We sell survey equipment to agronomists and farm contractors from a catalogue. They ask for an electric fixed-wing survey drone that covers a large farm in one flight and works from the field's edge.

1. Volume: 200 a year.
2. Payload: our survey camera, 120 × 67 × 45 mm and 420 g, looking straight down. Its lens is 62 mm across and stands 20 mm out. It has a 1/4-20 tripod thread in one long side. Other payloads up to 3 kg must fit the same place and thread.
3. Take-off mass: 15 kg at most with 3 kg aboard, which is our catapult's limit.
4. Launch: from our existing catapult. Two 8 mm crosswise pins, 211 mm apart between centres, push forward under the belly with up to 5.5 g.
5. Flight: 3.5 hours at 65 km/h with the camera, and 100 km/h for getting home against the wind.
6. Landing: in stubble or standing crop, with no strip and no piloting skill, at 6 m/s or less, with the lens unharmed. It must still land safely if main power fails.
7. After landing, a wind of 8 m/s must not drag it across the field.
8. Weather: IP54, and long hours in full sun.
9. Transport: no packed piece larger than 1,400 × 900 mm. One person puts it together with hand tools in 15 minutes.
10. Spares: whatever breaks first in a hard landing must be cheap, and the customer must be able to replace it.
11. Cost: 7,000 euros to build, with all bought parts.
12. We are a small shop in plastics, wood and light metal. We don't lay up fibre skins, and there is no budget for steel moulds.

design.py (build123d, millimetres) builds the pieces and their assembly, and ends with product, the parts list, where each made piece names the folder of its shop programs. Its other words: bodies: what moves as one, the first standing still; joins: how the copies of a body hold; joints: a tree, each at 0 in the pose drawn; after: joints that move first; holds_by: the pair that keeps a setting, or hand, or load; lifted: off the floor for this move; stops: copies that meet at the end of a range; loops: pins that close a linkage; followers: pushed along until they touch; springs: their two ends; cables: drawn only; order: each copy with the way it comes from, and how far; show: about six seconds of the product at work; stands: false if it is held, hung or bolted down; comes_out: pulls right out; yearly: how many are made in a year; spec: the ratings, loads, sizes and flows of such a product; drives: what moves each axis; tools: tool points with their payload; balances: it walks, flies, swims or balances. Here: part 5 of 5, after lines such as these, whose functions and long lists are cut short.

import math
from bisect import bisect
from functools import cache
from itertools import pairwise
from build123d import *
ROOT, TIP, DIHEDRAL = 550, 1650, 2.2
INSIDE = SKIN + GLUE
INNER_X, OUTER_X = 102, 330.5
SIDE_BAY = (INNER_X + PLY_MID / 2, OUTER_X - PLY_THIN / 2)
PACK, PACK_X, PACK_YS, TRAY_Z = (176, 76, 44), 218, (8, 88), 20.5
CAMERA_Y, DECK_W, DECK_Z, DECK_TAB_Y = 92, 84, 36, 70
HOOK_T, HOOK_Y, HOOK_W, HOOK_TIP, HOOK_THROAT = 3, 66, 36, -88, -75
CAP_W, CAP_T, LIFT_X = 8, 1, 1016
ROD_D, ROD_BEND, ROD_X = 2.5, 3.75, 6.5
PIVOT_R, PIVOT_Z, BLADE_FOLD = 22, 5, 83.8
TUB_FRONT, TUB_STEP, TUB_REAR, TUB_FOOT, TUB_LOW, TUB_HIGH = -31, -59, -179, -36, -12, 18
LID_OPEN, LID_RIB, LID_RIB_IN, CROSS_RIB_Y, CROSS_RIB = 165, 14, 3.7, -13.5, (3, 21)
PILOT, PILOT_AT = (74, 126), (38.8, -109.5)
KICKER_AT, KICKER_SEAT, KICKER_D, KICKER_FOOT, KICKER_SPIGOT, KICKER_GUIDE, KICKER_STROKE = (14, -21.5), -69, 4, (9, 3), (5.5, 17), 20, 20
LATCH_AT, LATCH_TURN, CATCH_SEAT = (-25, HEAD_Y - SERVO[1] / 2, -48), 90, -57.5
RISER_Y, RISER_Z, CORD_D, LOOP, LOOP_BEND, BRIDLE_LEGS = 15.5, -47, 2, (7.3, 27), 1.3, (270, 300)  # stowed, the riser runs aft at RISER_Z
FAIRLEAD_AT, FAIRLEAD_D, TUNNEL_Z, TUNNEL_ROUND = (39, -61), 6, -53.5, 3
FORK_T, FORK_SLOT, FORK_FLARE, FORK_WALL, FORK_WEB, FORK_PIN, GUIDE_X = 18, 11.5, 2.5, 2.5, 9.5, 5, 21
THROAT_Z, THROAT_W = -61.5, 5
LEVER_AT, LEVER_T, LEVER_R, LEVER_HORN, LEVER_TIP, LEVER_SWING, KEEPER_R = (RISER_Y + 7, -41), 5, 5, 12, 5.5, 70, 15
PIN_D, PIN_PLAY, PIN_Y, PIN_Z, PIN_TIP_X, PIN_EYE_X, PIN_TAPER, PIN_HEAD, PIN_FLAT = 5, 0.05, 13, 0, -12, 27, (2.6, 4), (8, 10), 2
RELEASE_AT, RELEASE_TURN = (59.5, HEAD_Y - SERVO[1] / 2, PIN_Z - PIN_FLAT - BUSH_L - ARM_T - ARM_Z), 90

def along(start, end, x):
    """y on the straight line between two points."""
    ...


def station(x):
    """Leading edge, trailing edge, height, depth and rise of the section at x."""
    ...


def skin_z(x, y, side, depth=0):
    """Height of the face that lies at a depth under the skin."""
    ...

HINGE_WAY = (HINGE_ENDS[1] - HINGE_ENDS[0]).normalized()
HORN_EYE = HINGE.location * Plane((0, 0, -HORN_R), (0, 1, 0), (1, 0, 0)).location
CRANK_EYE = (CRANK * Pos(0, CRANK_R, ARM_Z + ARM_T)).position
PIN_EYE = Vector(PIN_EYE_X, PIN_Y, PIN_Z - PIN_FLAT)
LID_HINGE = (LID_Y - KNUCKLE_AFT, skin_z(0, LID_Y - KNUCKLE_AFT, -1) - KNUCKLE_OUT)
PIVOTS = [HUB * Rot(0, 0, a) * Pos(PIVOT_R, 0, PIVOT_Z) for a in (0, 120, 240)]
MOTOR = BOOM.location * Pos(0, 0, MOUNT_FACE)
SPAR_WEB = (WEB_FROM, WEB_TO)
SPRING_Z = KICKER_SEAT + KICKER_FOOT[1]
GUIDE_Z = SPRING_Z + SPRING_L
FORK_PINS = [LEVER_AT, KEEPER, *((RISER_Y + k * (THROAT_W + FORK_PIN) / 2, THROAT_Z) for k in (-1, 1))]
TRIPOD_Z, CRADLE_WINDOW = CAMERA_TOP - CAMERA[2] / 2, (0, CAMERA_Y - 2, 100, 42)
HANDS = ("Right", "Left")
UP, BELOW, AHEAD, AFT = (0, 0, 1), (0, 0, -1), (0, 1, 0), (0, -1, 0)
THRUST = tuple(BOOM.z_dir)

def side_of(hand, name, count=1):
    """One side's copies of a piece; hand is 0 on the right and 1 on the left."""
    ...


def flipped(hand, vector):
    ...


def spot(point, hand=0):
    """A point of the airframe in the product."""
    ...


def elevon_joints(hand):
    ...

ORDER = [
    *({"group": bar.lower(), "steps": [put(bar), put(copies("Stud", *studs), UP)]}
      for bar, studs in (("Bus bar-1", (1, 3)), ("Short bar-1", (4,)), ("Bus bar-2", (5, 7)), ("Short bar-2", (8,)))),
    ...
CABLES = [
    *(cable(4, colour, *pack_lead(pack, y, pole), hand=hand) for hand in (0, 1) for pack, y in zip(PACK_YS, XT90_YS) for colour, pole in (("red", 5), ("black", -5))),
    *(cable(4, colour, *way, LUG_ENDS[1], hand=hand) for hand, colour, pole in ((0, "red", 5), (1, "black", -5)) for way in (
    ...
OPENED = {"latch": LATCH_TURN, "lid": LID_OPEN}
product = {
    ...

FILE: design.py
    "joints": [
        {"name": "propeller", "type": "hinge", "on": "airframe", "moves": "propeller", "at": spot(MOTOR.position), "axis": THRUST},
        *({"name": f"blade {k}", "type": "hinge", "on": "propeller", "moves": f"blade {k}", "at": spot(pivot.position), "axis": list(Plane(pivot).y_dir),
           "range": [0, BLADE_FOLD], "holds_by": "load"} for k, pivot in enumerate(PIVOTS, 1)),
        *elevon_joints(0), *elevon_joints(1),
        {"name": "latch", "type": "hinge", "on": "airframe", "moves": "latch", "at": spot(LATCH_AT), "axis": BELOW, "range": [0, LATCH_TURN]},
        {"name": "lid", "type": "hinge", "on": "airframe", "moves": "lid", "at": spot((0, *LID_HINGE)), "axis": [-1, 0, 0], "range": [0, LID_OPEN],
         "after": {"latch": LATCH_TURN}, "lifted": True, "holds_by": "load"},  # the airstream ends its swing
        {"name": "kicker", "type": "slide", "on": "airframe", "moves": "kicker", "at": spot((*KICKER_AT, GUIDE_Z)), "axis": BELOW, "range": [0, KICKER_STROKE],
         "after": OPENED},
        # The airstream takes the pilot chute aft, the bag follows it on a curve, and the canopy then unfolds
        {"name": "pilot chute", "type": "slide", "on": "lid", "moves": "pilot chute", "at": spot((*PILOT_AT, -55)), "axis": UP, "range": [0, 150],
         "after": OPENED, "comes_out": True, "lifted": True, "holds_by": "load"},
        {"name": "canopy", "type": "slide", "on": "airframe", "moves": "canopy", "at": spot((0, (TUB_FRONT + TUB_REAR) / 2, 0)), "axis": BELOW, "range": [0, 110],
         "after": OPENED, "comes_out": True, "lifted": True, "holds_by": "load"},
        # With the pin drawn, the canopy's pull on the loop swings the lever open, and the loop runs off its horn
        {"name": "release lever", "type": "hinge", "on": "airframe", "moves": "release lever", "at": spot((0, *LEVER_AT)), "axis": [1, 0, 0], "range": [0, LEVER_SWING],
         "after": {**OPENED, "line release": RELEASE_TURN}, "holds_by": ["Release lever-1", "Release pin-1"]},
        {"name": "riser ring", "type": "slide", "on": "airframe", "moves": "riser ring", "at": spot((0, RISER_Y, THROAT_Z)), "axis": BELOW, "range": [0, 40],
         "after": {**OPENED, "line release": RELEASE_TURN, "release lever": LEVER_SWING}, "comes_out": True, "lifted": True, "holds_by": "load"},
        {"name": "line release", "type": "hinge", "on": "airframe", "moves": "release crank", "at": spot(RELEASE_AT), "axis": UP, "range": [0, RELEASE_TURN]},
        {"name": "release link", "type": "hinge", "on": "release crank", "moves": "release link", "at": spot(CRANK_EYE), "axis": UP},
        {"name": "release pin", "type": "slide", "on": "airframe", "moves": "release pin", "at": spot((GUIDE_X, PIN_Y, PIN_Z)), "axis": [1, 0, 0]}],
    "loops": [*({"between": [f"{HANDS[hand].lower()} pushrod", f"{HANDS[hand].lower()} elevon"], "type": "ball",
                 "at": spot((HORN_EYE * Pos(0, 0, ROD_X)).position, hand), "axis": flipped(hand, HINGE_WAY)} for hand in (0, 1)),
              {"between": ["release link", "release pin"], "at": spot(PIN_EYE), "axis": UP}],
    "stops": [*({"joint": f"blade {k}", "at": angle, "between": [f"Blade-{k}", stop]} for k in (1, 2, 3) for angle, stop in ((0, "Hub-1"), (BLADE_FOLD, "Cowl-1"))),
              {"joint": "lid", "at": 0, "between": ["Lid seal-1", "Parachute frame-1"]},
              {"joint": "release lever", "at": LEVER_SWING, "between": ["Release lever-1", "Fork pin-2"]},
              {"joint": "kicker", "at": KICKER_STROKE, "between": ["Kicker clip-1", "Parachute frame-1"]}],
    "followers": [{"joint": "kicker", "between": ["Kicker-1", "Parachute lid-1"], "toward": 1}],
    "springs": [{"copy": "Kicker spring-1", "from": ["airframe", spot((*KICKER_AT, GUIDE_Z))], "to": ["kicker", spot((*KICKER_AT, SPRING_Z))]}],
    "drives": [
        {"joint": "propeller", "by": ["Motor stator-1", "Motor rotor-1"], "rated": 0.9, "peak": 1.55, "speed": 7200 * 6},
        *({"joint": f"{HANDS[hand].lower()} elevon", "by": [*side_of(hand, "Servo case"), *side_of(hand, "Servo arm")], "rated": 0.4, "peak": 1.2, "speed": 500} for hand in (0, 1)),
        {"joint": "latch", "by": ["Servo case-3", "Servo arm-3"], "rated": 0.35, "peak": 1.06, "speed": 600},
        {"joint": "line release", "by": ["Servo case-4", "Servo arm-4"], "rated": 0.35, "peak": 1.06, "speed": 600}],
    "tools": [{"on": "Camera cradle-1", "at": spot((0, CAMERA_Y, TRIPOD_Z)), "payload_kg": 3}],
    "cables": CABLES,
    "order": ORDER,
    "show": [
        {"move": {"propeller": 720, "right elevon": -20, "left elevon": -20}, "seconds": 1, "steady": True},
        {"move": {"propeller": 1440, "right elevon": 25, "left elevon": -25}, "seconds": 1, "steady": True},
        {"move": {"propeller": 2160, "right elevon": -25, "left elevon": 25}, "seconds": 1, "steady": True},
        {"move": {"propeller": 2520, "right elevon": 0, "left elevon": 0}, "seconds": 0.8},
        {"move": {"blade 1": 80, "blade 2": 80, "blade 3": 80, "latch": LATCH_TURN}, "seconds": 0.6},
        {"move": {"lid": LID_OPEN}, "seconds": 0.8},
        {"move": {"pilot chute": 150}, "seconds": 0.4},
        {"move": {"canopy": 110}, "seconds": 0.5},
        {"move": {"line release": RELEASE_TURN}, "seconds": 0.4},
        {"move": {"release lever": LEVER_SWING / 2, "riser ring": 3.5}, "seconds": 0.2, "steady": True},
        {"move": {"release lever": LEVER_SWING, "riser ring": 9}, "seconds": 0.2, "steady": True},
        {"move": {"riser ring": 40}, "seconds": 0.3}],
    "spec": {
        "size": [2 * TIP, None, None], "volts": 14.8, "watts": 1300, "ip": 54,
        "grams": 13100,  # with the camera and all four packs
        "loads": [  # 5.5 g on 15 kg, from the catapult and from the opening canopy
            *({"on": f"Launch hook-{hand + 1}", "newtons": 400, "way": AHEAD, "at": spot((SIDE_BAY[0] + HOOK_T / 2, HOOK_Y, HOOK_THROAT), hand)} for hand in (0, 1)),
            {"on": "Release lever-1", "newtons": 800, "way": BELOW, "at": spot((0, RISER_Y, LEVER_AT[1]))},
            {"on": "Fork pin-3", "newtons": 800, "way": AFT, "at": spot((0, *FORK_PINS[2]))},
            {"on": "Fairlead-1", "newtons": 1400, "way": AFT, "at": spot((0, *FAIRLEAD_AT))},
            *({"on": f"Inner wall-{hand + 1}", "newtons": 1900, "way": BELOW, "at": spot((INNER_X, PACK_YS[0], skin_z(INNER_X, PACK_YS[0], 1, INSIDE)), hand)} for hand in (0, 1)),
            # 5.5 g on the wing: each panel's lift less its own weight, 79 N m at the joint
            *({"on": f"Spar web-{hand + 1}", "newtons": 170, "way": UP, "at": spot((LIFT_X, along(*SPAR_WEB, LIFT_X), station(LIFT_X)[4]), hand)} for hand in (0, 1))]},
}
